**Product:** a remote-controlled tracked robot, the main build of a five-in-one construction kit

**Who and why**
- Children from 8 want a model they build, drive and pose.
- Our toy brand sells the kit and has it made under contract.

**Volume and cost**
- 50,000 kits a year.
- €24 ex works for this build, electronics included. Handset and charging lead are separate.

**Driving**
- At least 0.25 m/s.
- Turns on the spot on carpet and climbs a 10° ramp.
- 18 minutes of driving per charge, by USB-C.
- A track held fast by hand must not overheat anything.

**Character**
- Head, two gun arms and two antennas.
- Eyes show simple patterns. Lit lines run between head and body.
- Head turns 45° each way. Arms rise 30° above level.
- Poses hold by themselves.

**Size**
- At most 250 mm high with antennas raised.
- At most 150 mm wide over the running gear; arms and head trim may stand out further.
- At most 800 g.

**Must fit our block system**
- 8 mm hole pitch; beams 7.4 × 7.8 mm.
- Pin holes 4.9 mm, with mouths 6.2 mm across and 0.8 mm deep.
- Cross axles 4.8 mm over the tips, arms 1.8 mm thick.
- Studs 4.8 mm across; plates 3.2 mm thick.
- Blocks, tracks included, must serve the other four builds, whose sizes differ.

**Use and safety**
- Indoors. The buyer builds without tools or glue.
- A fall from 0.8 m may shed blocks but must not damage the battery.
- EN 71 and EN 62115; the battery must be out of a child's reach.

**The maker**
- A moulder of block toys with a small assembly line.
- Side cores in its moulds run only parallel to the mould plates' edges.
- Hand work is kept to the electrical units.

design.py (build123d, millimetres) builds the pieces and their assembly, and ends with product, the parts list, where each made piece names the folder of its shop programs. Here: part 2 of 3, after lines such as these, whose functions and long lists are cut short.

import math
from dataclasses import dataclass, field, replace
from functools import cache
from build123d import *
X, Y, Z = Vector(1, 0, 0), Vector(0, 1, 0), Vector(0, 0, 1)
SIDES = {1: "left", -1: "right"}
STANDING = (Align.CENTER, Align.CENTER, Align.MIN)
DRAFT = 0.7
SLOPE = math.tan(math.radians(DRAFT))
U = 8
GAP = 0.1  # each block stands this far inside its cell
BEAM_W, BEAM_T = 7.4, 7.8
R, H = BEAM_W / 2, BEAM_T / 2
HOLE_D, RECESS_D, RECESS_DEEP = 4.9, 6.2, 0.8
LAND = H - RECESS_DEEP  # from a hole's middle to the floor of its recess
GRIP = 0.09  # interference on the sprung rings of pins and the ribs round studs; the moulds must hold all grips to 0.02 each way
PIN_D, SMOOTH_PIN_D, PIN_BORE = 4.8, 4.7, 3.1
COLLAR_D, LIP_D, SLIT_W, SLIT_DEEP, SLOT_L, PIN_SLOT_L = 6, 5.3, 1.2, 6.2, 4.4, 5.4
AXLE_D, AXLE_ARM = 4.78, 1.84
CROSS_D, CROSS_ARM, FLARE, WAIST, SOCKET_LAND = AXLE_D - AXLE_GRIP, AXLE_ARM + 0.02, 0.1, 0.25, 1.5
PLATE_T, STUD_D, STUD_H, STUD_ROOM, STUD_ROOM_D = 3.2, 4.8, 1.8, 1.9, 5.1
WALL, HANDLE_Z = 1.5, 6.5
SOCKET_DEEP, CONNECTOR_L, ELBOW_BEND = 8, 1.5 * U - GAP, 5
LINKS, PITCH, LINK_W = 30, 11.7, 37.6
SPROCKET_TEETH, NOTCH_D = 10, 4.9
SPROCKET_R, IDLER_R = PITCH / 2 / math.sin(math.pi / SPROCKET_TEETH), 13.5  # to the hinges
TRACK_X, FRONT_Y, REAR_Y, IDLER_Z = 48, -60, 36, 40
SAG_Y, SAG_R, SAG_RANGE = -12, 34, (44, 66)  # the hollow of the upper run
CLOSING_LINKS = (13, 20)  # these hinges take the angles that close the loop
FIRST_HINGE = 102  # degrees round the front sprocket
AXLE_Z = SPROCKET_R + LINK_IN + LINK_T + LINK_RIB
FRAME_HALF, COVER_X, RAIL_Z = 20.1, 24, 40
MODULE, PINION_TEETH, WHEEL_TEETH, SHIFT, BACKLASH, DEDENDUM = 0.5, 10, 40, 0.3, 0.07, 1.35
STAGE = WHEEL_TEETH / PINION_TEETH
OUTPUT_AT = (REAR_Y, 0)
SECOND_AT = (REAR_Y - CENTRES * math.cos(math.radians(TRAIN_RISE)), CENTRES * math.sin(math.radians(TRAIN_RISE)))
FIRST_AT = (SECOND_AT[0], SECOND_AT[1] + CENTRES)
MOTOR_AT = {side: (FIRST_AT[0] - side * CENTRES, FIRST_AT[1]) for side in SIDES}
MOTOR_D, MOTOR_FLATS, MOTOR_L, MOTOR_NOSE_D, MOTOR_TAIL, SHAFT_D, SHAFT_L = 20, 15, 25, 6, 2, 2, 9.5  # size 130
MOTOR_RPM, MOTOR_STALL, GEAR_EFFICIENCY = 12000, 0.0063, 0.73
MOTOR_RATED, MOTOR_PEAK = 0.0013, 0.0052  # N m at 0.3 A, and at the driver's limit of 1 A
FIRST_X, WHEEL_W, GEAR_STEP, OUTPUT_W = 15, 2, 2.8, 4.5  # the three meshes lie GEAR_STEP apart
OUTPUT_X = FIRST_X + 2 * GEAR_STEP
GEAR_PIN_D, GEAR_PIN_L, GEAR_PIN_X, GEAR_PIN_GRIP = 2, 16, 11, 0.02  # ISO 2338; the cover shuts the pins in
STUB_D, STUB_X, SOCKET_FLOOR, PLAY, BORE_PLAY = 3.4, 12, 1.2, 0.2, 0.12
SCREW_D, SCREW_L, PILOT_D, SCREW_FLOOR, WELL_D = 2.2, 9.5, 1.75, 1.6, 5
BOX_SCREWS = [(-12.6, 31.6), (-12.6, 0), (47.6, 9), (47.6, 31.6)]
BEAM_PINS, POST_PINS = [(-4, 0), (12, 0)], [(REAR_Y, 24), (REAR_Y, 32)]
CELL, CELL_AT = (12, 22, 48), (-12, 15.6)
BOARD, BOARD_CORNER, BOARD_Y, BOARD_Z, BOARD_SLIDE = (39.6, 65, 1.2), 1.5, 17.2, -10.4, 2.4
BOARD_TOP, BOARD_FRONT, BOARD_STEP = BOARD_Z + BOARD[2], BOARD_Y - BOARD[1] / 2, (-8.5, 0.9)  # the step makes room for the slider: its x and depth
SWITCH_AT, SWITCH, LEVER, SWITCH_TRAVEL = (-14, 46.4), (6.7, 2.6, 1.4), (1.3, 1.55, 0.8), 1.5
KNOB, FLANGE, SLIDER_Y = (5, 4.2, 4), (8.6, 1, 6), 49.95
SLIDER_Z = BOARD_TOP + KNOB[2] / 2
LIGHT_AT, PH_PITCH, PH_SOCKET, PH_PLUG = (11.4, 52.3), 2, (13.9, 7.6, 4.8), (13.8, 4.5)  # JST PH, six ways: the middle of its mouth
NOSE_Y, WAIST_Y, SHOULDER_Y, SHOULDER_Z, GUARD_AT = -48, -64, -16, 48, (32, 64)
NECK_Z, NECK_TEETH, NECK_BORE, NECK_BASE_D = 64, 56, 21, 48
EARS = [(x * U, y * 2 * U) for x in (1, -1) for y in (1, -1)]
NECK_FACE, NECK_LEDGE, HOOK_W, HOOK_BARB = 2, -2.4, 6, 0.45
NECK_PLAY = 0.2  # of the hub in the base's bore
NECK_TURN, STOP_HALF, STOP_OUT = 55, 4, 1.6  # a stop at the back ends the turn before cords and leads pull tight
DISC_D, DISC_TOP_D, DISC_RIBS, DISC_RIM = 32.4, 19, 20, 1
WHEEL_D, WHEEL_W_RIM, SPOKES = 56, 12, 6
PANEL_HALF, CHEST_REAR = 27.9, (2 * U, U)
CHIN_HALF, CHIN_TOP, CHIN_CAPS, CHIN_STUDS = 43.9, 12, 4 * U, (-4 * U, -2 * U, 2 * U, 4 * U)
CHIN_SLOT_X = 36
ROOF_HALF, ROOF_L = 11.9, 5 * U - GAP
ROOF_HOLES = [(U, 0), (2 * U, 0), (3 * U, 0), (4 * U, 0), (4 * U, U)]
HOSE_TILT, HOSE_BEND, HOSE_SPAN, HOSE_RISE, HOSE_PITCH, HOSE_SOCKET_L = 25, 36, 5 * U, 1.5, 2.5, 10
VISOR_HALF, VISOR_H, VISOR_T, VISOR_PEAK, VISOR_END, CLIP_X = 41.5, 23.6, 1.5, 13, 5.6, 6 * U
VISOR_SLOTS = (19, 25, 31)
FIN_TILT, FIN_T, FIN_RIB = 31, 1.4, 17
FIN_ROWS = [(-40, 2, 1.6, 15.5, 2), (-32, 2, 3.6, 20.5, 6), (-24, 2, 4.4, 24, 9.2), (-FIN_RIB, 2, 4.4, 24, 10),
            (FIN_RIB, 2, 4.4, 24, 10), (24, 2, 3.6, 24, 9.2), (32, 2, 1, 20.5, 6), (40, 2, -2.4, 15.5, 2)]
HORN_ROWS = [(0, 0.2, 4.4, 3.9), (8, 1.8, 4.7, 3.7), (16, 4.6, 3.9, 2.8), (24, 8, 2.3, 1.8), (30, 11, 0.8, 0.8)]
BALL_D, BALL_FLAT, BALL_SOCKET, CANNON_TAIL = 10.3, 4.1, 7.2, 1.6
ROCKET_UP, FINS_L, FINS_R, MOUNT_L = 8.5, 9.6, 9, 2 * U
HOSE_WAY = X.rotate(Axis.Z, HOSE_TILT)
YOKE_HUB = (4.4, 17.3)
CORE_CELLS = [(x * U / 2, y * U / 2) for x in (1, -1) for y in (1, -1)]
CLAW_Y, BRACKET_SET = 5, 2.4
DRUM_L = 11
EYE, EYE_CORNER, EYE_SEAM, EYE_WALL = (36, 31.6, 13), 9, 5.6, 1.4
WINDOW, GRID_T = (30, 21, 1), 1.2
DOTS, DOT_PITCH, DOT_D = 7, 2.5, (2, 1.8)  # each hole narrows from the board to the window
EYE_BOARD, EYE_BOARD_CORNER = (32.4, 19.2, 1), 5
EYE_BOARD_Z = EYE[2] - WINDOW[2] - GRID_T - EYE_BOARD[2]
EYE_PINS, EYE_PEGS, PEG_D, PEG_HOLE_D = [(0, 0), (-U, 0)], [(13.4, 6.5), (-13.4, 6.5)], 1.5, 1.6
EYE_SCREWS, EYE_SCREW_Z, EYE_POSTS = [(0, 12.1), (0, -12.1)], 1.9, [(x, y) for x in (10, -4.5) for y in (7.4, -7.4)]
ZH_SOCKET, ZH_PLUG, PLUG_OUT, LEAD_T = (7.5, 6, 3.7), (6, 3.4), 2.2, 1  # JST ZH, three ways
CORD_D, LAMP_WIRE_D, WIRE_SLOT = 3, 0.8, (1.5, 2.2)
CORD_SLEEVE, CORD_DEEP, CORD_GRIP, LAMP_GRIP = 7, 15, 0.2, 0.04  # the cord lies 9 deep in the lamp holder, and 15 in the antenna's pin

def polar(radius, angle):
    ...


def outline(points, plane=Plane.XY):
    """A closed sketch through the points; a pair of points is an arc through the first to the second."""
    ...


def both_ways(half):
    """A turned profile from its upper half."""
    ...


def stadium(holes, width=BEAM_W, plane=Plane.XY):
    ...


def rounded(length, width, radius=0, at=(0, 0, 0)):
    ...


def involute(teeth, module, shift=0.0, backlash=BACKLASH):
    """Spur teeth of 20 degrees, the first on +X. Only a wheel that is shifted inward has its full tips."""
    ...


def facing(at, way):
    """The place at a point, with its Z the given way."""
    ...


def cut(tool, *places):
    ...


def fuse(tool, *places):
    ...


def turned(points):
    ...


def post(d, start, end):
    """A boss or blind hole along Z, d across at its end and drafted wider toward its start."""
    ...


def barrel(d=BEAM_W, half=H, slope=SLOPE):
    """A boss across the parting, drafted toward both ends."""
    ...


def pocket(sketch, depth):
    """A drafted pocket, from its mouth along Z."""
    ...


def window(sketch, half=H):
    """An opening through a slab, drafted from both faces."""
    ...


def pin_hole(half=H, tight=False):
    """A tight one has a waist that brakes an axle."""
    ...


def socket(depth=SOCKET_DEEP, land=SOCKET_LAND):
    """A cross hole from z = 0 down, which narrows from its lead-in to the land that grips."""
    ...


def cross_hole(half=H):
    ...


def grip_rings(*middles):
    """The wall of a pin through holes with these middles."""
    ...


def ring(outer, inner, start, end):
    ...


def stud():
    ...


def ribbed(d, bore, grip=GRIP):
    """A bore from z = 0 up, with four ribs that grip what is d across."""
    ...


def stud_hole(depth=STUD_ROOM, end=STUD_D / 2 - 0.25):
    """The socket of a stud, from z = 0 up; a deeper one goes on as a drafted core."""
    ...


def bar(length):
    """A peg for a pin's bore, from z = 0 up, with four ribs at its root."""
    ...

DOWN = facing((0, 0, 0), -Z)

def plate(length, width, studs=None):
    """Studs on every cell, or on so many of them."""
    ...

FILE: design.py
def jst_socket(size, plug):
    """A side-entry socket that stands on z = 0, with its mouth at the origin and open toward +Y."""
    with BuildPart() as part:
        Box(*size, align=(Align.CENTER, Align.MAX, Align.MIN))
        with Locations((0, 0, size[2] / 2)):
            Box(plug[0] - 1.04, 2 * (size[1] - 2), plug[1] - 0.84, mode=Mode.SUBTRACT)
    return part.part


def jst_plug(size, plug):
    """Its nose lies in the socket, and its grip stands out before the mouth."""
    with BuildPart() as part:
        with Locations((0, 0, size[2] / 2)):
            Box(plug[0], PLUG_OUT, plug[1], align=(Align.CENTER, Align.MIN, Align.CENTER))
            Box(plug[0] - 1, size[1] - 2.2, plug[1] - 0.8, align=(Align.CENTER, Align.MAX, Align.CENTER))
    return part.part


def make_light_socket():
    return jst_socket(PH_SOCKET, PH_PLUG)


def make_light_plug():
    return jst_plug(PH_SOCKET, PH_PLUG)


# ---------------------------------------------------------------- body


def neck_ear(way, root):
    """One of a turntable's lugs: its hole runs along X, a beam away from the middle."""
    with BuildPart() as part:
        extrude(outline([(-R - 0.1, root), (-R, way * U), ((0, way * (U + R)), (R, way * U)), (R + 0.1, root)], Plane.YZ.offset(-LAND)), LAND + H)
        extrude(outline([(-LAND, root), (-LAND + 0.2, way * (U + H)), (H - 0.2, way * (U + H)), (H, root)], Plane.XZ), U, both=True, mode=Mode.INTERSECT)
        cut(pin_hole(), facing((0, 0, way * U), X))
    return part.part


def ear_places():
    return [Pos(x, y) * Rot(0, 0, 0 if x > 0 else 180) for x, y in EARS]


def neck_stop(half_angle, out, low, high):
    """A sector on the rim of the turntable's base, about +Y."""
    rim = NECK_BASE_D / 2
    with BuildPart() as part:
        revolve(outline([(rim - 1, low), (rim + out, low), (rim + out - 0.1, high), (rim - 1, high)], Plane.XZ.rotated((0, 0, 90 - half_angle))), Axis.Z, 2 * half_angle)
    return part.part


def make_neck_base():
    bore, rim, top = NECK_BORE / 2, NECK_BASE_D / 2, NECK_FACE - 0.05
    with BuildPart() as part:
        revolve(outline([(bore + 0.1, NECK_LEDGE), (bore + 1.7, NECK_LEDGE), (bore + 1.8, top - 1.8), (rim - 1.9, top - 1.8), (rim - 1.7, -U / 2), (rim, -U / 2), (rim - 0.15, top), (bore + 0.5, top), (bore, top - 0.5), (bore, top - 3)], Plane.XZ), Axis.Z)
        add(neck_stop(STOP_HALF, STOP_OUT, -U / 2, top))
        fuse(neck_ear(-1, top - 1), *ear_places())
        cut(post(3.6, top, 0.6 - U / 2), *[(x + math.copysign(0.4, x), y) for x, y in EARS])
    return part.part


def make_neck_ring():
    """The turning half. Its hub runs free in the base; two hooks press on the bore for friction, and catch under the base's collar."""
    hub, journal, top = (NECK_BORE + GRIP) / 2, (NECK_BORE - NECK_PLAY) / 2, U / 2
    with BuildPart() as hooks:
        revolve(outline([(hub - 1.1, NECK_FACE), (hub, NECK_FACE), (hub, NECK_LEDGE - 0.1), (hub + HOOK_BARB, NECK_LEDGE - 0.1), (hub + HOOK_BARB, NECK_LEDGE - 0.4), (hub - 0.2, GAP - top), (hub - 1, GAP - top)], Plane.XZ), Axis.Z)
        Box(30, HOOK_W, 20, mode=Mode.INTERSECT)
    with BuildPart() as part:
        extrude(involute(NECK_TEETH, 1, backlash=0.1).moved(Pos(0, 0, NECK_FACE - H)), H + 0.2)
        add(post(55, NECK_FACE, top))
        cut(post(NECK_BASE_D + 0.6, -top, NECK_FACE))
        cut(neck_stop(NECK_TURN + STOP_HALF + 0.2, STOP_OUT + 0.2, -top, NECK_FACE))
        revolve(outline([(journal - 1.3, NECK_FACE), (journal, NECK_FACE), (journal, -0.7), (journal - 0.3, -1), (journal - 1.2, -1)], Plane.XZ), Axis.Z)
        with Locations((0, 0, NECK_FACE - 3)):
            Box(2 * hub + 1, HOOK_W + 2.4, 6, mode=Mode.SUBTRACT)
        add(hooks.part)
        cut(ring(14, 0, 0, top))
        with BuildSketch(Plane.XY.offset(NECK_FACE)):
            Circle(hub + 1.5)
            Circle(hub, mode=Mode.SUBTRACT)
            Rectangle(30, HOOK_W, mode=Mode.INTERSECT)
        extrude(amount=top, mode=Mode.SUBTRACT)  # windows over the barbs
        fuse(neck_ear(1, top - 1), *ear_places())
    return part.part


def make_bevel_disc():
    rim, top = DISC_D / 2, DISC_TOP_D / 2
    with BuildPart() as rib:
        for r, low, high, wide in ((top - 0.3, 5, BEAM_T - 0.4, 1.5), (rim - DISC_RIM, 1, 4.4, 2.6)):
            add(outline([(-wide / 2, low), (wide / 2, low), (0.45, high), (-0.45, high)], Plane.YZ.offset(r)).face())
        loft()
    with BuildPart() as part:
        revolve(outline([(0, 0), (R, 0), (R + 0.2, 5.4), (top - 1.4, 5.4), (12.4, 2.2), (12.5, 0), (rim, 0), (rim - 0.1, DISC_RIM), (rim - DISC_RIM + 0.2, 2), (top, 6.2), (top - 0.1, BEAM_T), (top - 1.4, BEAM_T), (top - 1.5, 6.8), (R + 0.1, 6.8), (R, BEAM_T), (0, BEAM_T)], Plane.XZ), Axis.Z)
        fuse(rib.part, *PolarLocations(0, DISC_RIBS))
        cut(cross_hole(), (0, 0, H))
    return part.part


def make_bevel_gear():
    """Its teeth face -Z."""
    with BuildPart() as tooth:
        for r, low, wide in ((6.4, -H / 2, 1.3), (10.4, 0, 2)):
            add(outline([(-wide / 2, 1), (wide / 2, 1), (0.45, low), (-0.45, low)], Plane.YZ.offset(r)).face())
        loft()
    with BuildPart() as part:
        revolve(outline([(0, -H / 2), (6.6, -H / 2), (6.7, -0.6), (9.4, 0.6), (9.4, H / 2), (6.6, H / 2), (6.4, 0.8), (R + 0.1, 0.8), (R, H / 2), (0, H / 2)], Plane.XZ), Axis.Z)
        fuse(tooth.part, *PolarLocations(0, 20))
        cut(cross_hole(H / 2))
    return part.part


def make_spoked_wheel():
    rim, half = WHEEL_D / 2, WHEEL_W_RIM / 2
    with BuildSketch() as spoke:
        Polygon((2, -3.4), (rim - 2.5, -2.6), (rim - 2.5, 2.6), (2, 3.4), align=None)
        with Locations((12.5, 0)):
            SlotCenterToCenter(7, 2.8, mode=Mode.SUBTRACT)
    with BuildPart() as part:
        grooves = [(rim, 0), (rim, 0.7), (rim - 1, 1.1), (rim - 1, 1.9), (rim, 2.3), (rim, 3.2), (rim - 1, 3.6), (rim - 1, 4.4), (rim, 4.8), (rim, half), (rim - 2.6, half), (rim - 3, 0)]
        revolve(outline([*grooves, *[(r, -z) for r, z in grooves[-2:0:-1]]], Plane.XZ), Axis.Z)
        with BuildSketch():
            with PolarLocations(0, SPOKES):
                add(spoke.sketch)
        extrude(amount=2, both=True)
        fuse(barrel(BEAM_T), *PolarLocations(rim - 6, SPOKES))
        add(barrel(10))
        cut(pin_hole(), *PolarLocations(rim - 6, SPOKES))
        cut(cross_hole())
    return part.part


def hollowed(points, half, low):
    """The room under a curved panel: its section, between drafted ends."""
    with BuildPart() as part:
        extrude(rounded(2 * half, 120, at=(0, 0, low)), 30, taper=DRAFT)
        extrude(outline(points, Plane.YZ), half + 1, both=True, mode=Mode.INTERSECT)
    return part.part


def through_ends(half):
    """A pin hole along Z in a panel's end wall, with its recess outside."""
    return turned([(0, half - U), (HOLE_D / 2, half - U), (HOLE_D / 2, half - RECESS_DEEP), (RECESS_D / 2, half - RECESS_DEEP), (RECESS_D / 2, half), (0, half)])


def at_ends(places):
    return [facing((0, y, z), way) for y, z in places for way in (X, -X)]


def make_chest_panel():
    """Its origin is on the axis of its front end holes."""
    y, z = CHEST_REAR
    skin = [(0, -H), (polar(H, 225), (-H, 0)), ((-2.9, 3.4), (-0.6, 6.2)), ((7, 10.5), (y, z + H)), ((y + H, z), (y + 1.7, z - 3.5))]
    with BuildPart() as room:
        add(hollowed([(-2.4, -H), (-2.3, 0), ((-1.5, 2.8), (0.4, 5)), ((7.5, 9), (y, z + H - WALL)), ((y + 1.7, z + 1.7), (y + 2.4, z)), (y + 2.6, -H)], PANEL_HALF - LAND - H, -H))
        cut(post(11, 2 * U, -H), (2 * U, 0), (-2 * U, 0))
    with BuildPart() as part:
        extrude(outline(skin, Plane.YZ), PANEL_HALF, both=True)
        cut(room.part)
        fuse(barrel(BEAM_T), (2 * U, 0), (-2 * U, 0))
        cut(post(8.4, 2 * U, H), (2 * U, 0), (-2 * U, 0))
        cut(pin_hole(), (2 * U, 0), (-2 * U, 0))
        cut(through_ends(PANEL_HALF), *at_ends([(0, 0), CHEST_REAR]))
        cut(pocket(rounded(2.4, 2.6), H - 0.4), *[(side * (2 * U - H - 1), 1 - H, -H) for side in SIDES])
        for side in SIDES:
            extrude(outline([(4.6, 0.2), (12, 4.2), (11.6, 9.6), (7.5, 8.8), (2.4, 5.4)], Plane.YZ.offset(side * (PANEL_HALF - 2.7))), 2.7, both=True, mode=Mode.SUBTRACT)
    return part.part


def make_waist_panel():
    """Its origin lies between the front pair of holes. A flange under its front edge carries the belly's slopes."""
    holes = [(x * 2 * U, y * U) for x in (1, -1) for y in (0, 1)]
    with BuildSketch(Plane.XY.offset(-H)) as room:
        with Locations((0, U / 2)):
            Rectangle(2 * (PANEL_HALF - WALL), U + BEAM_T - 2 * WALL - 1.2)
        with Locations((2 * U, U / 2), (-2 * U, U / 2)):
            Rectangle(BEAM_T, 3 * U, mode=Mode.SUBTRACT)
    with BuildPart() as part:
        extrude(outline([(-H + 1.4, -H), (U + H - 0.1, -H), (U + H, 0), (U + H - 0.1, H), (0, H), (polar(H, 135), (-H, 0))], Plane.YZ), PANEL_HALF, both=True)
        extrude(rounded(2 * PANEL_HALF, 6 * U), U, both=True, taper=DRAFT, mode=Mode.INTERSECT)
        cut(pocket(room.sketch, BEAM_T - 2.2))
        fuse(barrel(BEAM_T + 0.1), *holes[::2])
        extrude(outline([(-H, 0), (-H, -U - H), (-H + 1.6, -U - H), (-H + 2.1, 0)], Plane.YZ), 1.5 * U - GAP, both=True)
        fuse(stud(), *[facing((x * U, -H, -U), -Y) for x in (-1, 0, 1)])
        cut(pin_hole(), *holes)
    return part.part


# ---------------------------------------------------------------- head


def make_chin_panel():
    """Its face looks along +Z, and its top is +Y."""
    skin = [(CHIN_TOP, -H), (CHIN_TOP, 10.7), ((11.7, 11.4), (11, 11.7)), ((0, 9.7), (-10.2, 3.2)), ((-11.9, 0), (-U, -H))]
    caps = [(CHIN_CAPS, -U), (-CHIN_CAPS, -U)]
    with BuildPart() as room:
        add(hollowed([(CHIN_TOP - WALL + 0.2, -H), (CHIN_TOP - WALL - 0.1, 10.1), ((0.5, 8.2), (-9.2, 2)), (-10.2, 0), (-10.3, -H)], CHIN_HALF - LAND - H, -H))
        cut(post(10.6, 2 * U, -H), *caps)
    with BuildPart() as part:
        extrude(outline(skin, Plane.YZ), CHIN_HALF, both=True)
        cut(room.part)
        fuse(barrel(BEAM_T), *caps)
        cut(post(8.2, 2 * U, H), *caps)
        cut(pin_hole(), *caps)
        cut(through_ends(CHIN_HALF), *at_ends([(U, 0), (-U, 0)]))
        for side in SIDES:
            extrude(outline([(-3.6, -2.4), (3.6, -2.4), (4.4, 4.4), (10.4, 4.4), (10.4, 10), (0.5, 8.2), (-4.6, 5.4)], Plane.YZ.offset(side * (CHIN_HALF - 2.7))), 2.7, both=True, mode=Mode.SUBTRACT)
        fuse(stud(), *[facing((x, CHIN_TOP, U), Y) for x in CHIN_STUDS])
        cut(pocket(rounded(1, 4.4), 0.8), *[facing((side * CHIN_SLOT_X, CHIN_TOP - 2.1, 11.7), -Z) for side in SIDES])
    return part.part


def roof_hollows():
    """The room under a roof panel, open at its high end, and the two notches in its low edge."""
    room = hollowed([(5, -H), (ROOF_L + 1, -H), (ROOF_L + 1, 10.6), ((17.3, 8.4), (5.3, 5))], ROOF_HALF - LAND - H, -H)
    return [room, *[pocket(rounded(3.6, 7, at=(side * 5.7, -1.2, -H)), H + 0.4) for side in SIDES]]


def make_roof_panel():
    """Its origin is in the upright hole at its low end."""
    skin = [(-H, -H), (ROOF_L, -H), (ROOF_L - 0.3, 12.1), ((17, 9.9), (-1.6, 3.6)), ((-3.2, 2), (-H + 0.1, 0))]
    recesses = [[(3.4, 1), (4.4, 1), (6, 3.8), (27.6, 3.8), (27.6, 9.9), (17.3, 8.3), (3.4, 4.3)], [(36.2, -2.6), (38.4, -2.6), (38.4, 10.6), (36.2, 10.4)]]
    with BuildPart() as part:
        extrude(outline(skin, Plane.YZ), ROOF_HALF, both=True)
        add(roof_hollows(), mode=Mode.SUBTRACT)
        cut(post(8.2, 2 * U, H))
        cut(pin_hole())
        cut(through_ends(ROOF_HALF), *at_ends(ROOF_HOLES))
        for side in SIDES:
            cut(post(2.2, -H, 2), (side * 9.7, 0.4))
            for recess in recesses:
                extrude(outline(recess, Plane.YZ.offset(side * (ROOF_HALF - 2.7))), 2.7, both=True, mode=Mode.SUBTRACT)
    return part.part


def make_back_panel():
    """Closes the back of the head"""
    holes = [(x * U, 0) for x in (-4, -2, 2, 4)]
    with BuildPart() as part:
        extrude(rounded(10 * U + BEAM_T, 4 * U + BEAM_T, 3), H, both=True, taper=DRAFT)
        cut(pocket(rounded(10 * U + BEAM_T - 2 * WALL, 4 * U + BEAM_T - 2 * WALL, WALL, (0, 0, -H)), BEAM_T - WALL))
        fuse(post(BEAM_T, H - 1, -H), *holes)
        cut(pin_hole(), *holes)
    return part.part


def visor_line(x):
    """How far the visor's face stands before its clips."""
    return VISOR_PEAK - (VISOR_PEAK - VISOR_END) * abs(x) / VISOR_HALF

def make_visor():
    """Its face looks along +Z; the clips grip the head's corner axles."""
    bow = lambda reach, back: [(-reach, visor_line(reach) - back), (0, VISOR_PEAK - back), (reach, visor_line(reach) - back)]
    with BuildPart() as part:
        extrude(outline([*bow(VISOR_HALF, 0), *bow(VISOR_HALF, VISOR_T)[::-1]], Plane.XZ), VISOR_H / 2, both=True)
        extrude(rounded(2 * VISOR_HALF, VISOR_H, 1.5), 20, mode=Mode.INTERSECT)
        with BuildSketch():
            with Locations(*[(side * x, 1) for x in VISOR_SLOTS for side in SIDES]):
                RectangleRounded(2.8, 13, 0.6)
        extrude(amount=20, mode=Mode.SUBTRACT)
        for side in SIDES:
            with BuildSketch(Plane.XZ):
                Polygon(*[(side * x, z) for x, z in ((38, visor_line(38)), (44, 5.2), (CLIP_X + 1, 3), (CLIP_X - 2.6, 1.6), (43, 3.4), (38, visor_line(38) - VISOR_T))[::-side]], align=None)
                with Locations((side * CLIP_X, 0)):
                    Circle(R)
                    Circle((AXLE_D - GRIP) / 2, mode=Mode.SUBTRACT)
                    Polygon((-2.05, 0), (-2.05, -1.5), (-3.2, -H), (3.2, -H), (2.05, -1.5), (2.05, 0), align=None, mode=Mode.SUBTRACT)
            extrude(amount=H, both=True)
    return part.part


def eye_outline(inset, z):
    return rounded(EYE[0] - 2 * inset, EYE[1] - 2 * inset, EYE_CORNER - inset, (0, 0, z))


def eye_notch():
    return pocket(rounded(2 * EYE_WALL + 1, ZH_PLUG[0] + 0.5, at=(EYE[0] / 2, 0, EYE_SEAM)), EYE_BOARD_Z + 0.1 - EYE_SEAM)


def make_eye_case():
    """The floor behind the window is the grid that parts the dots; two pegs on it place the board. The plug passes a notch at the seam."""
    floor = EYE_BOARD_Z + EYE_BOARD[2]
    with BuildSketch(Plane.XY.offset(EYE_SEAM)) as room:
        add(eye_outline(EYE_WALL, 0))
        with Locations(*[(x, y + math.copysign(1, y)) for x, y in EYE_SCREWS]):
            SlotCenterToCenter(2, 4.4, rotation=90, mode=Mode.SUBTRACT)
    with BuildPart() as part:
        extrude(eye_outline(0, EYE_SEAM), EYE[2] - EYE_SEAM, taper=DRAFT)
        chamfer(part.faces().sort_by(Axis.Z)[-1].edges(), 0.7)
        cut(pocket(room.sketch, floor - EYE_SEAM))
        extrude(rounded(WINDOW[0] + 0.2, WINDOW[1] + 0.2, 3.1, (0, 0, EYE[2])), -WINDOW[2], mode=Mode.SUBTRACT)
        cut(turned([(0, floor), (DOT_D[0] / 2, floor), (DOT_D[1] / 2, floor + GRID_T), (0, floor + GRID_T)]), *GridLocations(DOT_PITCH, DOT_PITCH, DOTS, DOTS))
        fuse(turned([(0, floor), (PEG_D / 2, floor), (PEG_D / 2, floor - 1.8), (PEG_D / 2 - 0.3, floor - 2.4), (0, floor - 2.4)]), *EYE_PEGS)
        cut(post(PILOT_D - 0.1, 0, EYE_SCREW_Z + SCREW_L + 0.6), *EYE_SCREWS)
        cut(eye_notch())
    return part.part


def make_eye_back():
    """A tray with the pin holes, and four posts that keep the board on the grid"""
    with BuildPart() as part:
        extrude(eye_outline(0, EYE_SEAM), -EYE_SEAM, taper=DRAFT)
        extrude(eye_outline(EYE_WALL, EYE_SEAM), WALL - EYE_SEAM, taper=DRAFT, mode=Mode.SUBTRACT)
        extrude(stadium(2).moved(Pos(-U / 2, 0, 1)), BEAM_T - RECESS_DEEP - 1, taper=DRAFT)
        fuse(post(6.8, 1, EYE_SEAM), *EYE_SCREWS)
        fuse(post(2.2, 1, EYE_BOARD_Z - 0.1), *EYE_POSTS)
        cut(pin_hole(), *[(x, y, H) for x, y in EYE_PINS])
        cut(turned([(0, 0), (WELL_D / 2 - 0.1, 0), (WELL_D / 2 - 0.2, EYE_SCREW_Z), (1.25, EYE_SCREW_Z), (1.3, EYE_SEAM), (0, EYE_SEAM)]), *EYE_SCREWS)
    return part.part


def make_eye_socket():
    return jst_socket(ZH_SOCKET, ZH_PLUG)


def make_eye_plug():
    return jst_plug(ZH_SOCKET, ZH_PLUG)


def make_eye_window():
    with BuildPart() as part:
        extrude(rounded(WINDOW[0], WINDOW[1], 3), WINDOW[2])
    return part.part


def make_eye_board():
    with BuildPart() as part:
        extrude(rounded(EYE_BOARD[0], EYE_BOARD[1], EYE_BOARD_CORNER), EYE_BOARD[2])
        cut(ring(PEG_HOLE_D, 0, 0, EYE_BOARD[2]), *EYE_PEGS)
    return part.part


def make_lamp_holder():
    """Two ribbed bores along Y grip a 3 mm LED from below and a light cord from above, and a slot pinches the lamps' wires"""
    with BuildPart() as part:
        extrude(stadium(5), H, both=True, taper=DRAFT)
        cut(pin_hole(), (2 * U, 0), (-2 * U, 0))
        cut(window(rounded(WIRE_SLOT[0] + 2 * SLOPE * H, 2 * WIRE_SLOT[1], 0.4)), (0, -R))
        cut(turned(both_ways([(1.2, 0), (1.3, H), (0, H)])), (0, 0.9))
        fuse(ring(6, 0, 0, R + CORD_SLEEVE), *[facing((x, 0, 0), Y) for x in (U, -U)])
        for mouth, grip in ((-R, LAMP_GRIP), (R + CORD_SLEEVE, CORD_GRIP)):
            bore = ribbed(CORD_D, [(CORD_D / 2 + 0.3, 0), (CORD_D / 2 + 0.1, abs(mouth))], grip)
            cut(bore, *[facing((x, mouth, 0), -mouth * Y) for x in (U, -U)])
    return part.part


def make_lamp():
    """LED, 3 mm."""
    with BuildPart() as part:
        revolve(outline([(0, 0), (1.9, 0), (1.9, 1), (1.5, 1), (1.5, 3.66), ((1.06, 4.72), (0, 5.16))], Plane.XZ), Axis.Z)
        with Locations((1.25, 0, -2), (-1.25, 0, -2)):
            Box(0.5, 0.5, 4)
    return part.part


def fin_section(along, root_x, root_z, edge_x, edge_z):
    return outline([(root_x, root_z), (edge_x, edge_z), (edge_x, edge_z - FIN_T), (root_x, root_z - FIN_T)], Plane.XZ.offset(-along)).face()


def make_ear_fin():
    """It stands out along +X from its socket at the origin."""
    _, root_x, root_z, edge_x, edge_z = FIN_ROWS[3]
    with BuildPart() as part:
        loft([fin_section(*row) for row in FIN_ROWS], ruled=True)
        for side in SIDES:
            base = outline([(root_x, side * FIN_RIB - 0.9), (edge_x, side * FIN_RIB - 0.9), (edge_x, side * FIN_RIB + 0.9), (root_x, side * FIN_RIB + 0.9)])
            with BuildPart(mode=Mode.PRIVATE) as rib:
                extrude(base, edge_z + 0.4, taper=1.5)
                extrude(outline([(0, root_z - 1.2), (edge_x, edge_z - 0.7), (edge_x, 12), (0, 12)], Plane.XZ), 30, both=True, mode=Mode.INTERSECT)
            add(rib.part)
        with BuildPart(mode=Mode.PRIVATE) as lug:
            extrude(outline([(-H, 8), (-R, 0), ((0, -R), (R, 0)), (H, 8)], Plane.YZ.offset(GAP)), U + 1.2)
            extrude(outline([(0, -H), (U + 1, -H), (U + 1.3, 5.8), (root_x, R), (0, R)], Plane.XZ), U, both=True, mode=Mode.INTERSECT)
        add(lug.part)
        cut(socket(), facing((GAP, 0, 0), -X))
    return part.part


def make_mirrored_ear_fin():
    with BuildPart() as part:
        add(make_ear_fin())
        mirror(about=Plane.XZ, mode=Mode.REPLACE)
    return part.part


def make_ear_hub():
    with BuildPart() as part:
        with BuildSketch():
            Circle(11.9)
            with PolarLocations(13.4, 6, 30):
                Circle(3, mode=Mode.SUBTRACT)
        extrude(amount=H, both=True, taper=DRAFT)
        cut(pin_hole(), *PolarLocations(U, 6))
        cut(cross_hole())
    return part.part


def make_ball():
    with BuildPart() as part:
        Sphere(BALL_D / 2)
        split(bisect_by=Plane.XY.offset(-BALL_FLAT))
        cut(socket(BALL_SOCKET), facing((0, 0, -BALL_FLAT), -Z))
    return part.part


def make_horn():
    with BuildPart() as part:
        for x, y, wide, thick in HORN_ROWS:
            with BuildSketch(Plane.YZ.offset(x)):
                with Locations((y, 0)):
                    Ellipse(wide, thick * 0.999)
        loft()
        cut(socket(), facing((0, 0, 0), -X))
        extrude(outline([(9.2, 0.2), (19, 4.4), (19, 14), (9.2, 14)]), 0.9, both=True, mode=Mode.SUBTRACT)  # cored from behind
    return part.part


def make_hose_socket():
    """A sleeve along X on a leaning, split peg; the origin is a beam above the hole that takes the peg."""
    lean = Rot(0, 0, -HOSE_TILT)
    centre = facing((lean * Pos(0, HOSE_RISE)).position, X)
    with BuildPart() as part:
        fuse(turned(both_ways([(R, HOSE_SOCKET_L / 2 - 0.3), (R - 0.3, HOSE_SOCKET_L / 2), (0, HOSE_SOCKET_L / 2)])), centre)
        fuse(turned([(0, 0), (3.1, 0), (3.1, U / 2), (PIN_D / 2, U / 2), *grip_rings(U), (PIN_D / 2, 1.5 * U - 1.4), (PIN_D / 2 - 0.4, 1.5 * U - 1), (0, 1.5 * U - 1)]), lean * facing((0, 0, 0), -Y))
        cut(window(rounded(SLIT_W, 7, at=(0, -U - 0.5, 0))), lean)
        cut(ring(4.6, 0, -U, U), centre)
    return part.part


def make_hose():
    start = Vector(-HOSE_SPAN, HOSE_RISE) + HOSE_WAY * (HOSE_SOCKET_L / 2)
    peak = (0, HOSE_RISE + HOSE_SPAN * math.tan(math.radians(HOSE_TILT)))
    with BuildPart() as plug:
        add(turned([(0, -0.5), (2.3 + GRIP / 2, -0.5), (2.3 + GRIP / 2, HOSE_SOCKET_L - 0.8), (2, HOSE_SOCKET_L - 0.4), (0, HOSE_SOCKET_L - 0.4)]))
        with Locations((0, 0, HOSE_SOCKET_L)):
            Box(U, SLIT_W, 1.6 * HOSE_SOCKET_L, mode=Mode.SUBTRACT)
    with BuildPart() as part:
        with BuildLine() as line:
            FilletPolyline(start, peak, (-start.X, start.Y), radius=HOSE_BEND)
        path = line.wire()
        with BuildSketch(Plane(start, x_dir=Z, z_dir=HOSE_WAY)):
            Circle(2.1)
        sweep()
        count = round(path.length / HOSE_PITCH)
        spots = [(0.8 + (path.length - 1.6) * k / count) / path.length for k in range(count + 1)]
        fuse(turned(both_ways([(3.5, 0.4), (1.5, 0.8), (0, 0.8)])), *[facing(path @ t, path % t) for t in spots])
        fuse(plug.part, facing(start, -HOSE_WAY), facing((-start.X, start.Y, 0), (HOSE_WAY.X, -HOSE_WAY.Y, 0)))
    return part.part


# ---------------------------------------------------------------- arms


def make_rocket_mount():
    """A plate with a barrel along X: a stud in front, a socket behind."""
    with BuildPart() as part:
        add(plate(2, 1, studs=0))
        with Locations((0, 0, PLATE_T)):
            Box(MOUNT_L - 2, 2.6, 2.6, align=STANDING)
        body = [(0, 0), (R, 0), (R, 2.5), (3.1, 3), (3.1, 9), (H, 9.5), (H, 12.5), (R, 13), (R, MOUNT_L), (0, MOUNT_L)]
        fuse(turned(body), facing((-MOUNT_L / 2, 0, ROCKET_UP), X))
        fuse(stud(), facing((MOUNT_L / 2, 0, ROCKET_UP), X))
        cut(stud_hole(MOUNT_L - 1, 1.6), facing((-MOUNT_L / 2, 0, ROCKET_UP), X))
    return part.part


def make_rocket_fins():
    with BuildPart() as fin:
        for r, front, half in ((3, FINS_L - 0.4, 1), (FINS_R, 3, 0.7)):
            add(outline([(-half, 0), (half, 0), (half - front / 50, front), (front / 50 - half, front)], Plane.YZ.offset(r)).face())
        loft()
    with BuildPart() as part:
        revolve(outline([(0, 0), (H, 0), (H - 0.15, FINS_L - 0.4), (3.4, FINS_L), (0, FINS_L)], Plane.XZ), Axis.Z)
        fuse(fin.part, *PolarLocations(0, 4))
        fuse(stud(), (0, 0, FINS_L))
        cut(stud_hole(FINS_L - 0.6))
    return part.part


def make_rocket_nose():
    with BuildPart() as part:
        revolve(outline([(0, 0), (3.5, 0), (3.5, 0.8), (4, 1), (2.4, 9.6), (2.4, 10.4), (2.2, 10.6), (2.2, 13.4), (1.7, 13.8), (1.6, 20), (0.6, 20), (0.5, 18.4), (0, 18.4)], Plane.XZ), Axis.Z)
        cut(stud_hole(11.5, 0.9))
    return part.part


def make_gun_yoke():
    """Its fork turns about Z at the origin, and its hub takes the gun's axle on +X."""
    start, end = YOKE_HUB
    with BuildPart() as part:
        with BuildSketch(Plane.YZ.offset(start)):
            RegularPolygon(7.6, 8, rotation=0)
        with BuildSketch(Plane.YZ.offset(start + 3)):
            RegularPolygon(9.2, 8, rotation=0)
        with BuildSketch(Plane.YZ.offset(end)):
            RegularPolygon(9.2, 8, rotation=0)
        loft(ruled=True)
        for way in (1, -1):
            extrude(stadium(2, BEAM_T).moved(Pos(-U / 2, 0, way * (U - LAND))), way * (LAND + H), taper=DRAFT)
            extrude(outline([(2, way * (U - LAND)), (start + 3, way * (U - LAND)), (start + 3, way * U), (2, way * (U + 1))], Plane.XZ), 2.2, both=True)
        eye = turned([(0, U - H), (HOLE_D / 2, U - H), (HOLE_D / 2 + 0.08, U + LAND), (RECESS_D / 2, U + LAND), (RECESS_D / 2 + 0.05, U + H), (0, U + H)])
        cut(eye, *[facing((x, 0, 0), way) for x in (0, -U) for way in (Z, -Z)])
        cut(turned([(R, end), (7.1, end), (7, start + 3), (5.8, start + WALL), (R + 0.1, start + WALL)]), facing((0, 0, 0), X))
        cut(socket(1.5 * U), facing((end, 0, 0), X))
    return part.part


def make_pulley():
    """A pair, back to back, is as thick as a beam and has a recess on each side."""
    with BuildPart() as part:
        revolve(outline([(0, 0), (12, 0), (12, 1), (11.3, 1.6), (11.3, H - 1.6), (12, H - 1), (12, H), (0, H)], Plane.XZ), Axis.Z)
        cut(pin_hole(), *PolarLocations(U, 6))
        cut(cross_hole())
    return part.part


def make_barrel():
    with BuildPart() as part:
        revolve(outline([(0, 0), (2.9, 0), (2.9, 13.4), (2.6, 13.7), (1.7, 13.7), (1.5, WALL), (0, WALL)], Plane.XZ), Axis.Z)
        fuse(bar(6), DOWN)
    return part.part


def make_gun_core():
    """Four studs on each face, an axle socket behind and two bar holes in front."""
    with BuildPart() as part:
        extrude(rounded(2 * U - 2 * GAP, 2 * U - 2 * GAP), U / 2, both=True, taper=DRAFT)
        fuse(stud(), *[facing((*cell, way * U / 2), way * Z) for cell in CORE_CELLS for way in (1, -1)])
        cut(window(rounded(5, 2.4, 0.8, (3.8, 0, 0)), U))
        cut(window(rounded(1.8, 4, 0.8, (0.6, -U / 2, 0)), U))
        cut(post(2.8, 1 + U / 2 + STUD_H, -2), (-U / 2, -U / 2))
        cut(socket(SOCKET_DEEP - GAP), facing((GAP - U, U / 2, 0), -X))
        cut(ring(PIN_BORE, 0, 3.2, U), *[facing((0, way * CLAW_Y, 0), X) for way in (1, -1)])
    return part.part


def make_gun_side():
    """Two studs by four: sockets at its front end, two pin holes at its back."""
    holes = [(BRACKET_SET - 1.5 * U, way * U / 2) for way in (1, -1)]
    with BuildPart() as part:
        extrude(rounded(4 * U - 2 * GAP - BRACKET_SET, 2 * U - 2 * GAP, at=(BRACKET_SET / 2, 0, 0)), H, both=True, taper=DRAFT)
        cut(stud_hole(BEAM_T - WALL), *[(U + x, y, -H) for x, y in CORE_CELLS])
        cut(pocket(rounded(7.4 - BRACKET_SET, 2 * U - 2 * WALL, 1, ((BRACKET_SET - U) / 2 + 0.3, 0, -H)), BEAM_T - WALL))
        cut(post(2.2, -H, H - WALL), (U, 0))
        cut(pin_hole(), *holes)
    return part.part


def make_claw():
    with BuildPart() as part:
        extrude(outline([(0, -2), (2, -2), (6, -0.8), (6, 2.4), (3.6, 2), (2.6, 2.8), (0, 2.2)]), 1.8, both=True)
        extrude(rounded(8.6, 5.6, at=(9.4, 0.9, 0)), 2.9, both=True)
        extrude(rounded(7, 4.6, at=(14.6, -1.2, 0)), 2.6, both=True)
        fuse(bar(4.6), facing((0, 0, 0), -X))
        cut(ring(2.6, 0, 12.4, 19), facing((0, -1.2, 0), X))
        cut(ring(3, 0, -0.6, 4), facing((9, 0, 0), Y))
    return part.part


def make_gun_bracket():
    """Two pin holes along Z, and a fork on +X with cross holes along Y."""
    with BuildPart() as part:
        fuse(barrel(BEAM_T), *GridLocations(0, U, 1, 2))
        extrude(rounded(4, U), H, both=True, taper=DRAFT)
        with BuildPart(mode=Mode.PRIVATE) as tine:
            extrude(rounded(2 * U, H, at=(U, 0, 0)), H, both=True, taper=DRAFT)
            extrude(outline([(0, -H), (U, -H), ((U + H, 0), (U, H)), (0, H)], Plane.XZ), U, both=True, mode=Mode.INTERSECT)
        fuse(tine.part, *GridLocations(0, 1.5 * U, 1, 2))
        cut(pin_hole(), *GridLocations(0, U, 1, 2))
        cut(socket(H, 2 * WAIST), *[facing((U, way * (0.75 * U + H / 2), 0), way * Y) for way in (1, -1)])
    return part.part


def make_cannon_drum():
    with BuildPart() as part:
        revolve(outline([(0, 0), (R, 0), (R + 0.1, 6.2), (5.7, 6.2), (5.8, 0), (7.2, 0), (7.1, 7.3), (6.7, 7.6), (4.9, 7.6), (4.7, DRUM_L), (0, DRUM_L)], Plane.XZ), Axis.Z)
        with BuildPart(mode=Mode.PRIVATE) as rib:
            extrude(outline([(4.4, 7.4), (6.2, 7.4), (5.6, DRUM_L - 0.5), (4.4, DRUM_L - 0.5)], Plane.XZ), 0.55, both=True)
        fuse(rib.part, *PolarLocations(0, 12))
        cut(cross_hole(DRUM_L / 2), (0, 0, DRUM_L / 2))
    return part.part


def make_cannon_tip():
    """The axle ends short of the socket's floor by its tail, so the land that grips is that much longer."""
    with BuildPart() as part:
        revolve(outline([(0, 0), (3.5, 0), (3.3, 5), ((2.3, 7.1), (0, 8))], Plane.XZ), Axis.Z)
        cut(socket(6, SOCKET_LAND + CANNON_TAIL), DOWN)
    return part.part


# ---------------------------------------------------------------- the kit: a piece is named for its colour and its shape

COLOURS = {"White": "#f2f0ec plastic", "Blue": "#1445c8 plastic", "Black": "#1c1c1e plastic", "Dark": "#55565a plastic", "Grey": "#a9a9ac plastic", "Red": "#b3161b plastic",
           "Orange": "#ff9010 plastic", "Silver": "#b9bcc0 plastic", "Painted": "silver paint", "Clear": "#2a6fd6 clear plastic", "Smoked": "#30343a clear plastic"}
ACETAL = ("pin", "axle", "track_link", "pinion", "compound_gear", "output_gear", "neck_ring")
MOTOR, SLIDE_SWITCH = "DC motor size 130, 7.4 V 1.2 A stall, 12000 rpm", "slide switch PCM12, 0.3 A"
UNITS = {
    "Motor": {"bought": MOTOR, "finish": "zinc steel", "material": "steel", "grams": 16},
    "Motor shaft": {"bought": MOTOR, "finish": "steel", "material": "steel", "grams": 0.8},
    "Gear pin": {"bought": "ISO2338 2x16"},
    "Screw": {"bought": "TAPPING 2.2x9.5"},
    "Cell": {"bought": "lithium polymer pack 2S 7.4 V 500 mAh with protection and thermistor", "finish": "aluminium", "grams": 26},
    "Lamp": {"bought": "LED 3 mm blue 3 V 20 mA", "finish": "clear", "grams": 0.1},
    "Switch": {"bought": SLIDE_SWITCH, "finish": "steel", "grams": 0.08},
    "Switch lever": {"bought": SLIDE_SWITCH, "finish": "black plastic", "grams": 0.01},
    "Light socket": {"bought": "JST PH socket, 6 ways, 2 A", "finish": "white plastic", "grams": 0.5},
    "Light plug": {"bought": "JST PH plug, 6 ways, 2 A", "finish": "white plastic", "grams": 0.4},
    "Eye socket": {"bought": "JST ZH socket, 3 ways, 1 A", "finish": "white plastic", "grams": 0.2},
    "Eye plug": {"bought": "JST ZH plug, 3 ways, 1 A", "finish": "white plastic", "grams": 0.1},
    "Side pad": {"folder": "side_pad", "material": "foam", "finish": "black foam"},
    "End pad": {"folder": "end_pad", "material": "foam", "finish": "black foam"},
    "Main board": {"folder": "main_board", "material": "FR4"},
    "Eye board": {"folder": "eye_board", "material": "FR4"},
}
PLACES, BODIES, JOINS, JOINTS, STOPS, LOOPS, COUPLES, DRIVES, TOOLS, ORDER, CABLES = {}, {"chassis": []}, [], [], [], [], [], [], [], [], []


def shape_of(piece):
    return "_".join(piece.lower().split()[piece not in UNITS:])


def material_of(shape):
    if any(f"_{word}_" in f"_{shape}_" for word in ACETAL):
        return "acetal (POM)"
    return {"visor": "PC", "eye_window": "PC", "slider": "PC", "hose": "TPE"}.get(shape, "ABS")


def entry(piece):
    return UNITS.get(piece) or {"folder": shape_of(piece), "material": material_of(shape_of(piece)), "finish": COLOURS[piece.split()[0]]}


@cache
def model(shape):
    return globals()[f"make_{shape}"]()


def copies(piece):
    return [place * model(shape_of(piece)) for place in PLACES[piece]]


def listed(vector):
    return [round(v, 4) for v in vector]


def join(kind, copy, others):
    JOINS.extend([copy, other, kind] for other in ([others] if isinstance(others, str) else others))


@dataclass
class Stage:
    """Where building goes on: the body, the steps, and a frame whose x is mirrored on the robot's right side."""

    body: str
    steps: list
    frame: Location = field(default_factory=lambda: Pos(0, 0, AXLE_Z))
    side: int = 1

    def point(self, at):
        at = Vector(at)
        return (self.frame * Pos(self.side * at.X, at.Y, at.Z)).position

    def way(self, direction):
        return self.point(direction) - self.frame.position

    def on(self, side):
        return replace(self, side=side)

    def moved(self, to, turn=0.0, lift=0.0):
        x, y, z = to
        return replace(self, frame=self.frame * Pos(self.side * x, y, z) * Rot(-lift, 0, self.side * turn))

    def aside(self):
        return replace(self, steps=[])

    def enter(self, names, way, travel):
        """A step of the order; way is a direction, or a list of moves from the place outward."""
        moves = {"path": [listed(self.way(move)) for move in way]} if isinstance(way, list) else {"from": listed(self.way(way)), "travel": travel}
        self.steps.append({"put": names, **moves})

    def bring(self, name, group, way, travel=U + 1):
        name = f"{name} {sum('group' in step for step in ORDER) + 1}"
        ORDER.append({"group": name, "steps": group.steps})
        self.enter([f"@{name}"], way, travel)

    def lay(self, piece, at, up=Z, along=None, flat=False):
        """One more copy, with its Z up and its X along. A flat piece is turned over on the mirrored side."""
        along = (Y if abs(Vector(up).X) > 0.9 else X) if along is None else along
        PLACES.setdefault(piece, []).append(Location(Plane(self.point(at), self.way(along), self.way(up) * (self.side if flat else 1))))
        copy = f"{piece}-{len(PLACES[piece])}"
        BODIES.setdefault(self.body, []).append(copy)
        return copy

    def put(self, piece, at, up=Z, along=None, snap=(), press=(), way=None, travel=U + 1, flat=False):
        """Lays a copy, joins it to what is there, and brings it in from its up side unless a way is given."""
        copy = self.lay(piece, at, up, along, flat)
        join("snap", copy, snap)
        join("press", copy, press)
        self.enter([copy], up if way is None else way, travel)
        return copy

    def pins(self, piece, places, up, snap=(), press=(), along=None, way=None, travel=U + 1):
        names = [self.lay(piece, at, up, along) for at in places]
        for copy in names:
            join("snap", copy, snap)
            join("press", copy, press)
        self.enter(names, up if way is None else way, travel)
        return names

    def hinge(self, name, at, axis, mirrored=True, **words):
        """A joint on this body, and the stage of what it moves. An angle means the same on both sides."""
        name = f"{SIDES[self.side]} {name}" if mirrored else name
        JOINTS.append({"name": name, "type": "hinge", "on": self.body, "moves": name, "at": listed(self.point(at)), "axis": listed(self.way(axis) * self.side), **words})
        return replace(self, body=name)

    def through(self, *stations):
        return [[self.body, listed(self.point(at)), listed(self.way(Vector(way).normalized()))] for at, way in stations]


def holds(stage, *pair):
    """The tight pair that keeps a joint where the hand sets it."""
    next(joint for joint in JOINTS if joint["name"] == stage.body)["holds_by"] = list(pair)


def upright(angle):
    """A direction in the robot's side view, from +y toward +z."""
    return Vector(0, *polar(1, angle))


# ---------------------------------------------------------------- the way of a track


def track_path(sag_z):
    """Arcs and straights round front sprocket, rear sprocket, idler and sag: (length, start, heading, radius)."""
    wheels = [((FRONT_Y, 0), SPROCKET_R), ((REAR_Y, 0), SPROCKET_R), ((REAR_Y, IDLER_Z), IDLER_R), ((SAG_Y, sag_z), -SAG_R)]
    pairs = list(zip(wheels, [*wheels[1:], wheels[0]]))
    headings = [math.atan2(b[1] - a[1], b[0] - a[0]) + math.asin((ra - rb) / math.dist(a, b)) for (a, ra), (b, rb) in pairs]
    touch = lambda centre, r, heading: (centre[0] + r * math.sin(heading), centre[1] - r * math.cos(heading))
    runs = []
    for k, ((a, ra), (b, rb)) in enumerate(pairs):
        before, after = headings[k - 1], headings[k]
        runs.append((abs(ra) * (math.copysign(1, ra) * (after - before) % math.tau), touch(a, ra, before), before, ra))
        runs.append((math.dist(touch(a, ra, after), touch(b, rb, after)), touch(a, ra, after), after, 0))
    return runs


def path_point(runs, s):
    s %= sum(run[0] for run in runs)
    for length, (y, z), heading, r in runs:
        if s <= length:
            chord, mean = (2 * r * math.sin(s / r / 2), heading + s / r / 2) if r else (s, heading)
            return y + chord * math.cos(mean), z + chord * math.sin(mean)
        s -= length


@cache
def hinges(turn=0.0):
    """The hinges of a track whose front sprocket has turned so far. The upper run sags until the loop closes."""
    low, high = SAG_RANGE
    for _ in range(26):
        runs = track_path((low + high) / 2)
        start = s = SPROCKET_R * ((math.radians(FIRST_HINGE + turn + 90) - runs[0][2]) % math.tau)
        points = []
        for _ in range(LINKS):
            points.append(path_point(runs, s))
            for _ in range(8):
                s += PITCH - math.dist(points[-1], path_point(runs, s))
        short = s - start < sum(run[0] for run in runs)
        low, high = ((low + high) / 2, high) if short else (low, (low + high) / 2)
    return points


def heading(a, b):
    return math.degrees(math.atan2(b[1] - a[1], b[0] - a[0]))


def fold(points, k):
    return (heading(points[k], points[(k + 1) % LINKS]) - heading(points[k - 1], points[k]) + 180) % 360 - 180


def notch_angle(turn=0.0):
    """Where the rear sprocket's notch stands: under the hinge nearest to the middle of its wrap."""
    return min((heading(OUTPUT_AT, point) for point in hinges(turn) if math.dist(point, OUTPUT_AT) < SPROCKET_R + 0.1), key=lambda angle: abs(angle + 45))


def meshed(at, teeth, mate_at, mate_teeth, mate_angle):
    """The angle at which a gear's teeth fall between its mate's."""
    line = heading(mate_at, at)
    return line + 180 + (180 - (mate_angle - line) * mate_teeth) / teeth


def track_pose(side, turn):
    """The joints of one track after it has run on by so many degrees of its sprockets."""
    tooth = 360 / SPROCKET_TEETH
    lag = (notch_angle(turn) - notch_angle() - turn + tooth / 2) % tooth - tooth / 2
    pose = {"track": turn + lag, "front sprocket": turn, "idler": turn * SPROCKET_R / IDLER_R}
    pose.update({f"link {k + 1}": k and fold(hinges(turn), k) - fold(hinges(), k) for k in range(LINKS) if k not in CLOSING_LINKS})
    return {f"{SIDES[side]} {name}": round(angle, 3) for name, angle in pose.items()}


# ---------------------------------------------------------------- building, from the drive box out


def electrics(robot, box):
    """The cell in its foam, the power switch's slider, and the board with switch and socket; returns the socket."""
    pack = robot.aside()
    cell = pack.put("Cell", (0, *CELL_AT), X)
    join("glue", pack.put("Side pad", (0, CELL_AT[0] + CELL[0] / 2, CELL_AT[1]), Y), cell)
    for side in SIDES:
        join("glue", pack.on(side).put("End pad", (CELL[2] / 2, *CELL_AT), X), cell)
    robot.bring("cell", pack, X, 7 * U)

    x = SWITCH_AT[0] + SWITCH_TRAVEL / 2
    JOINTS.append({"name": "switch", "type": "slide", "on": robot.body, "moves": "switch", "at": listed(robot.point((x, SLIDER_Y, SLIDER_Z))), "axis": [-1, 0, 0], "range": [0, SWITCH_TRAVEL]})
    thumb = replace(robot, body="switch")
    slider = thumb.put("Clear slider", (x, SLIDER_Y, SLIDER_Z), Y, -X, way=[-Y * (KNOB[1] + 0.5), -X * 2 * U])
    STOPS.extend({"joint": "switch", "at": end, "between": [slider, box]} for end in (0, SWITCH_TRAVEL))
    card = robot.aside()
    board = card.put("Main board", (0, BOARD_Y, BOARD_Z))
    switch = [card.lay("Switch", (*SWITCH_AT, BOARD_TOP)), thumb.lay("Switch lever", (x, SWITCH_AT[1] + 0.3, BOARD_TOP + SWITCH[2] / 2))]
    card.enter(switch, Z, U)
    socket_name = card.put("Light socket", (*LIGHT_AT, BOARD_TOP))
    join("solder", board, [switch[0], socket_name])
    join("press", switch[1], slider)
    robot.bring("board", card, [-Y * BOARD_SLIDE, X * 6 * U])
    return socket_name


def drive_box(robot):
    """Two motors, each with three spur stages to its rear sprocket, behind the cell and over the board"""
    box = robot.put("Dark drive frame", (0, 0, 0), X)
    motors, outputs, covers = {}, {}, {}
    for side in SIDES:
        here, nose = robot.on(side), (MOTOR_L / 2, *MOTOR_AT[side])
        rotor = here.hinge("rotor", nose, X)
        motors[side] = rotor, [here.lay("Motor", nose, X, side * Y), rotor.lay("Motor shaft", nose, X)]
        here.enter(motors[side][1], -X, 6 * U)
    lights = electrics(robot, box)
    for side in SIDES:
        here, (rotor, motor) = robot.on(side), motors[side]
        output_angle = notch_angle()
        second_angle = meshed(SECOND_AT, PINION_TEETH, OUTPUT_AT, WHEEL_TEETH, output_angle)
        first_angle = meshed(FIRST_AT, PINION_TEETH, SECOND_AT, WHEEL_TEETH, second_angle)
        pinion_angle = meshed(MOTOR_AT[side], PINION_TEETH, FIRST_AT, WHEEL_TEETH, first_angle)
        first, second, output = (here.hinge(name, (FIRST_X, *at), X) for name, at in (("first gear", FIRST_AT), ("second gear", SECOND_AT), ("track", OUTPUT_AT)))
        train = [rotor.put("White pinion", (FIRST_X - 0.4, *MOTOR_AT[side]), X, upright(pinion_angle), press=motor[1])]
        here.pins("Gear pin", [(GEAR_PIN_X, *FIRST_AT), (GEAR_PIN_X, *SECOND_AT)], X, press=box, travel=2 * U)
        train.append(first.put("White compound gear", (FIRST_X, *FIRST_AT), X, upright(first_angle), travel=2 * U))
        train.append(second.put("White compound gear", (FIRST_X + GEAR_STEP, *SECOND_AT), X, upright(second_angle), travel=2 * U))
        train.append(output.put("White output gear", (OUTPUT_X, *OUTPUT_AT), X, upright(output_angle), travel=2 * U))
        stages = [rotor, first, second, output]
        COUPLES.extend({"follows": stages[k].body, "drive": stages[k + 1].body, "ratio": -STAGE, "between": train[k:k + 2]} for k in (2, 1, 0))
        torque, speed = STAGE**3 * GEAR_EFFICIENCY, MOTOR_RPM * 6 * (1 - MOTOR_RATED / MOTOR_STALL) / STAGE**3  # at the rated load
        DRIVES.append({"joint": output.body, "by": motor, "rated": round(MOTOR_RATED * torque, 3), "peak": round(MOTOR_PEAK * torque, 3), "speed": round(speed)})
        covers[side] = here.put(f"Dark {SIDES[side]} cover", (COVER_X, 0, 0), X, travel=2 * U)
        here.pins("Screw", [(COVER_X - H + SCREW_FLOOR, *at) for at in BOX_SCREWS], X, travel=2 * U)
        outputs[side] = output, train[-1]
    return covers, outputs, lights

def nose(stage):
    """The black prow between the tracks; returns the white beams on it and the pins that stand up from them."""
    back, middle, front = NOSE_Y + 3 * U, NOSE_Y, NOSE_Y - 3 * U
    cross_bar = stage.put("Black beam 3", (0, front + U, U), Y)
    prongs = stage.pins("Black pin", [(x, front + U / 2, U) for x in (0, U, -U)], -Y, snap=cross_bar)
    threaded = lambda x: [-Y * (U + 1), X * x]
    keel = stage.put("Black wide frame", (0, middle, U), X, snap=prongs[0], way=threaded(3 * U))
    for side in SIDES:
        stage.on(side).put("Black narrow frame", (U, middle, U), X, snap=prongs[side], way=threaded(2 * U))
    axles = stage.pins("Black axle 3", [(0, y, 3 * U) for y in (front, back)], X, travel=3 * U)
    tops = {}
    for side in SIDES:
        here = stage.on(side)
        row = here.aside()
        joints = [row.put("White straight connector", (2 * U, middle, 3 * U), along=Y)]
        for way, along in ((-1, Y), (1, -X)):
            stub = row.put("Red axle 2", (2 * U, middle + way * 1.5 * U, 3 * U), way * Y, press=joints[0])
            joints.append(row.put("White corner connector", (2 * U, middle + way * 3 * U, 3 * U), along=along, press=stub, way=way * Y, flat=True))
        here.bring("nose rail", row, X)
        for corner, shaft_name in zip(joints[1:], axles):
            join("press", corner, shaft_name)
        short = [here.put("Black pin", (2 * U, y, 3.5 * U), snap=joint) for y, joint in zip((middle, front), joints)]
        tall = here.put("Blue long pin", (2 * U, back, 3.5 * U), snap=joints[2])
        tops[side] = here.put("White beam 7", (2 * U, middle, 4 * U), along=Y, snap=short, press=tall, travel=2 * U + 1), tall
    return tops


def torso(robot, covers):
    """Returns the top frame, and each side's shoulder beam, and the post and the pin that take its mudguard."""
    floor = robot.put("White wide frame", (0, 0, RAIL_Z), along=Y)
    keys = {side: robot.on(side).pins("Blue long stud pin", [(1.5 * U, y, RAIL_Z) for y in (-2 * U, 0, 2 * U)], -X, snap=covers[side], press=floor, travel=2 * U + 0.5) for side in SIDES}
    prow = robot.aside()
    tops = nose(prow)
    robot.bring("nose", prow, [-Z * (U + 1), -Y * U])
    join("snap", floor, [tall for _, tall in tops.values()])
    short = [robot.on(side).put("Black pin", (2 * U, WAIST_Y, RAIL_Z - U / 2), snap=tops[side][0]) for side in SIDES]
    tall = [robot.on(side).put("Blue long pin", (2 * U, WAIST_Y + U, RAIL_Z - U / 2), snap=tops[side][0]) for side in SIDES]
    waist = robot.put("Blue waist panel", (0, WAIST_Y, RAIL_Z), snap=short, press=tall, travel=2 * U + 1)
    robot.put("Blue chest panel", (0, WAIST_Y + U, RAIL_Z + U), snap=tall)
    for x, colour in ((-U, "White"), (0, "Orange"), (U, "White")):
        robot.put(f"{colour} slope", (x, WAIST_Y - H, RAIL_Z - U), -Y, Z, press=waist)
    stack = robot.pins("Blue long pin", [(side * 2 * U, y * U, RAIL_Z + U / 2) for side in SIDES for y in (-1, 3)], Z, snap=floor)
    middle = robot.put("White wide frame", (0, 0, SHOULDER_Z), along=Y, press=stack, travel=2 * U + 1)
    top = robot.put("White wide frame", (0, 0, SHOULDER_Z + U), along=Y, snap=stack)
    flanks = {}
    for side in SIDES:
        here = robot.on(side)
        pins = here.pins("Black pin", [(2.5 * U, y, SHOULDER_Z) for y in (0, 2 * U)], X, snap=middle)
        flank = here.put("White beam 9", (3 * U, 0, SHOULDER_Z), X, snap=pins)
        pins = [here.put("Black pin", (2.5 * U, GUARD_AT[0], z), -X, snap=holder) for z, holder in ((RAIL_Z, covers[side]), (SHOULDER_Z, flank))]
        flanks[side] = flank, here.put("White keyed beam 4", (2 * U, GUARD_AT[0], RAIL_Z + 1.5 * U), -X, Z, snap=pins), keys[side][1]
    z = SHOULDER_Z + U
    stub = robot.put("Blue axle pin", (0, 3.5 * U, z), Y, snap=top)
    reach = robot.put("White straight connector", (0, 5 * U, z), along=Y, press=stub, way=Y)
    spindle = robot.put("Grey axle 3", (0, 7 * U, z), Y, press=reach)
    for piece, y in (("Grey half bush", 6.75 * U), ("Red spoked wheel", 7.5 * U), ("Grey half bush", 8.25 * U)):
        robot.put(piece, (0, y, z), Y, press=spindle, travel=2.5 * U)
    return top, flanks


def running_gear(here, cover, output, output_gear):
    """One side's beams, wheels and fairing; returns the front sprocket's stage."""
    pins = here.pins("Black pin", [(3.5 * U, *at) for at in BEAM_PINS], X, snap=cover)
    rail = here.put("Black beam 13", (4 * U, (FRONT_Y + REAR_Y) / 2, 0), X, snap=pins)
    pins = here.pins("Black pin", [(3.5 * U, FRONT_Y + k * U, 0) for k in (2, 3)], -X, snap=rail, travel=U + 0.2)
    here.put("Black beam 5", (3 * U, FRONT_Y + U, 0), -X, snap=pins, travel=U + 0.1)
    pins = here.pins("Blue long pin", [(3.5 * U, *at) for at in POST_PINS], X, snap=cover)
    idler = here.hinge("idler", (TRACK_X, REAR_Y, IDLER_Z), X)
    mast = here.aside()  # two beams side by side bear the idler's axle, right up to the wheel
    mast.put("Black beam 3", (4 * U, REAR_Y, IDLER_Z - U), X, Z, press=pins)
    idler_axle = replace(mast, body=idler.body).put("Grey idler axle", (3.5 * U + 1.5 * GAP, REAR_Y, IDLER_Z), X, way=-X, travel=3 * U + 1)
    here.bring("mast", mast, X, 2 * U + 1)
    here.put("Black beam 3", (5 * U, REAR_Y, IDLER_Z - U), X, Z, snap=pins, travel=2 * U + 1)
    idler.put("Black idler", (TRACK_X, REAR_Y, IDLER_Z), X, press=idler_axle)

    middle = (FRONT_Y + REAR_Y) / 2
    cheek = here.aside()
    shield = cheek.put("Black ring beam", (5 * U, middle, 0), X)
    for y in (middle - 2 * U, middle + 2 * U):
        stub = cheek.put("Black axle pin", (5.5 * U, y, -U), X, snap=shield)
        cheek.put("Black bush", (TRACK_X, y, -U), X, press=stub)
    stub = cheek.put("Grey stud pin", (5.5 * U, middle, -U), X, snap=shield)
    cheek.put("Red tall cap", (5.5 * U, middle, -U), X, press=stub)
    here.bring("track guard", cheek, X)
    stubs = here.pins("Grey double axle pin", [(5.5 * U, middle + way * 2 * U, 0) for way in (-1, 1)], X, snap=rail, press=shield, travel=2 * U + 1)
    fairing = here.aside()
    fairing.put("Blue beam 2", (TRACK_X, middle, U / 2), Y, Z)
    spine = fairing.put("Black axle 3", (TRACK_X, middle, 0), Y, travel=3 * U)
    for way, stub in zip((-1, 1), stubs):
        fairing.put("Blue fairing" if way * here.side > 0 else "Blue mirrored fairing", (TRACK_X, middle, 0), X, way * Y, press=[spine, stub], way=way * Y)
    here.bring("fairing", fairing, X)

    front = here.hinge("front sprocket", (TRACK_X, FRONT_Y, 0), X, range=[-180, 180], limp=True)  # it turns without end, drawn round by the track
    rear_way, front_way = upright(notch_angle()), upright(FIRST_HINGE)
    inner = front.put("Black bush", (2 * U, FRONT_Y, 0), X, front_way, way=-Z)
    spindles = [output.put("Grey axle 4", (OUTPUT_X + SOCKET_FLOOR + 2 * U, REAR_Y, 0), X, rear_way, press=output_gear, travel=2 * U),
                front.put("Black axle 5", (4 * U, FRONT_Y, 0), X, front_way, press=inner, travel=3.5 * U)]
    for stage, spindle, y, along in zip((output, front), spindles, (REAR_Y, FRONT_Y), (rear_way, front_way)):
        stage.put("Black bush", (5 * U, y, 0), X, along, press=spindle, travel=2.5 * U)
        stage.put("Black sprocket", (TRACK_X, y, 0), X, along, press=spindle, travel=2.5 * U)
    return front
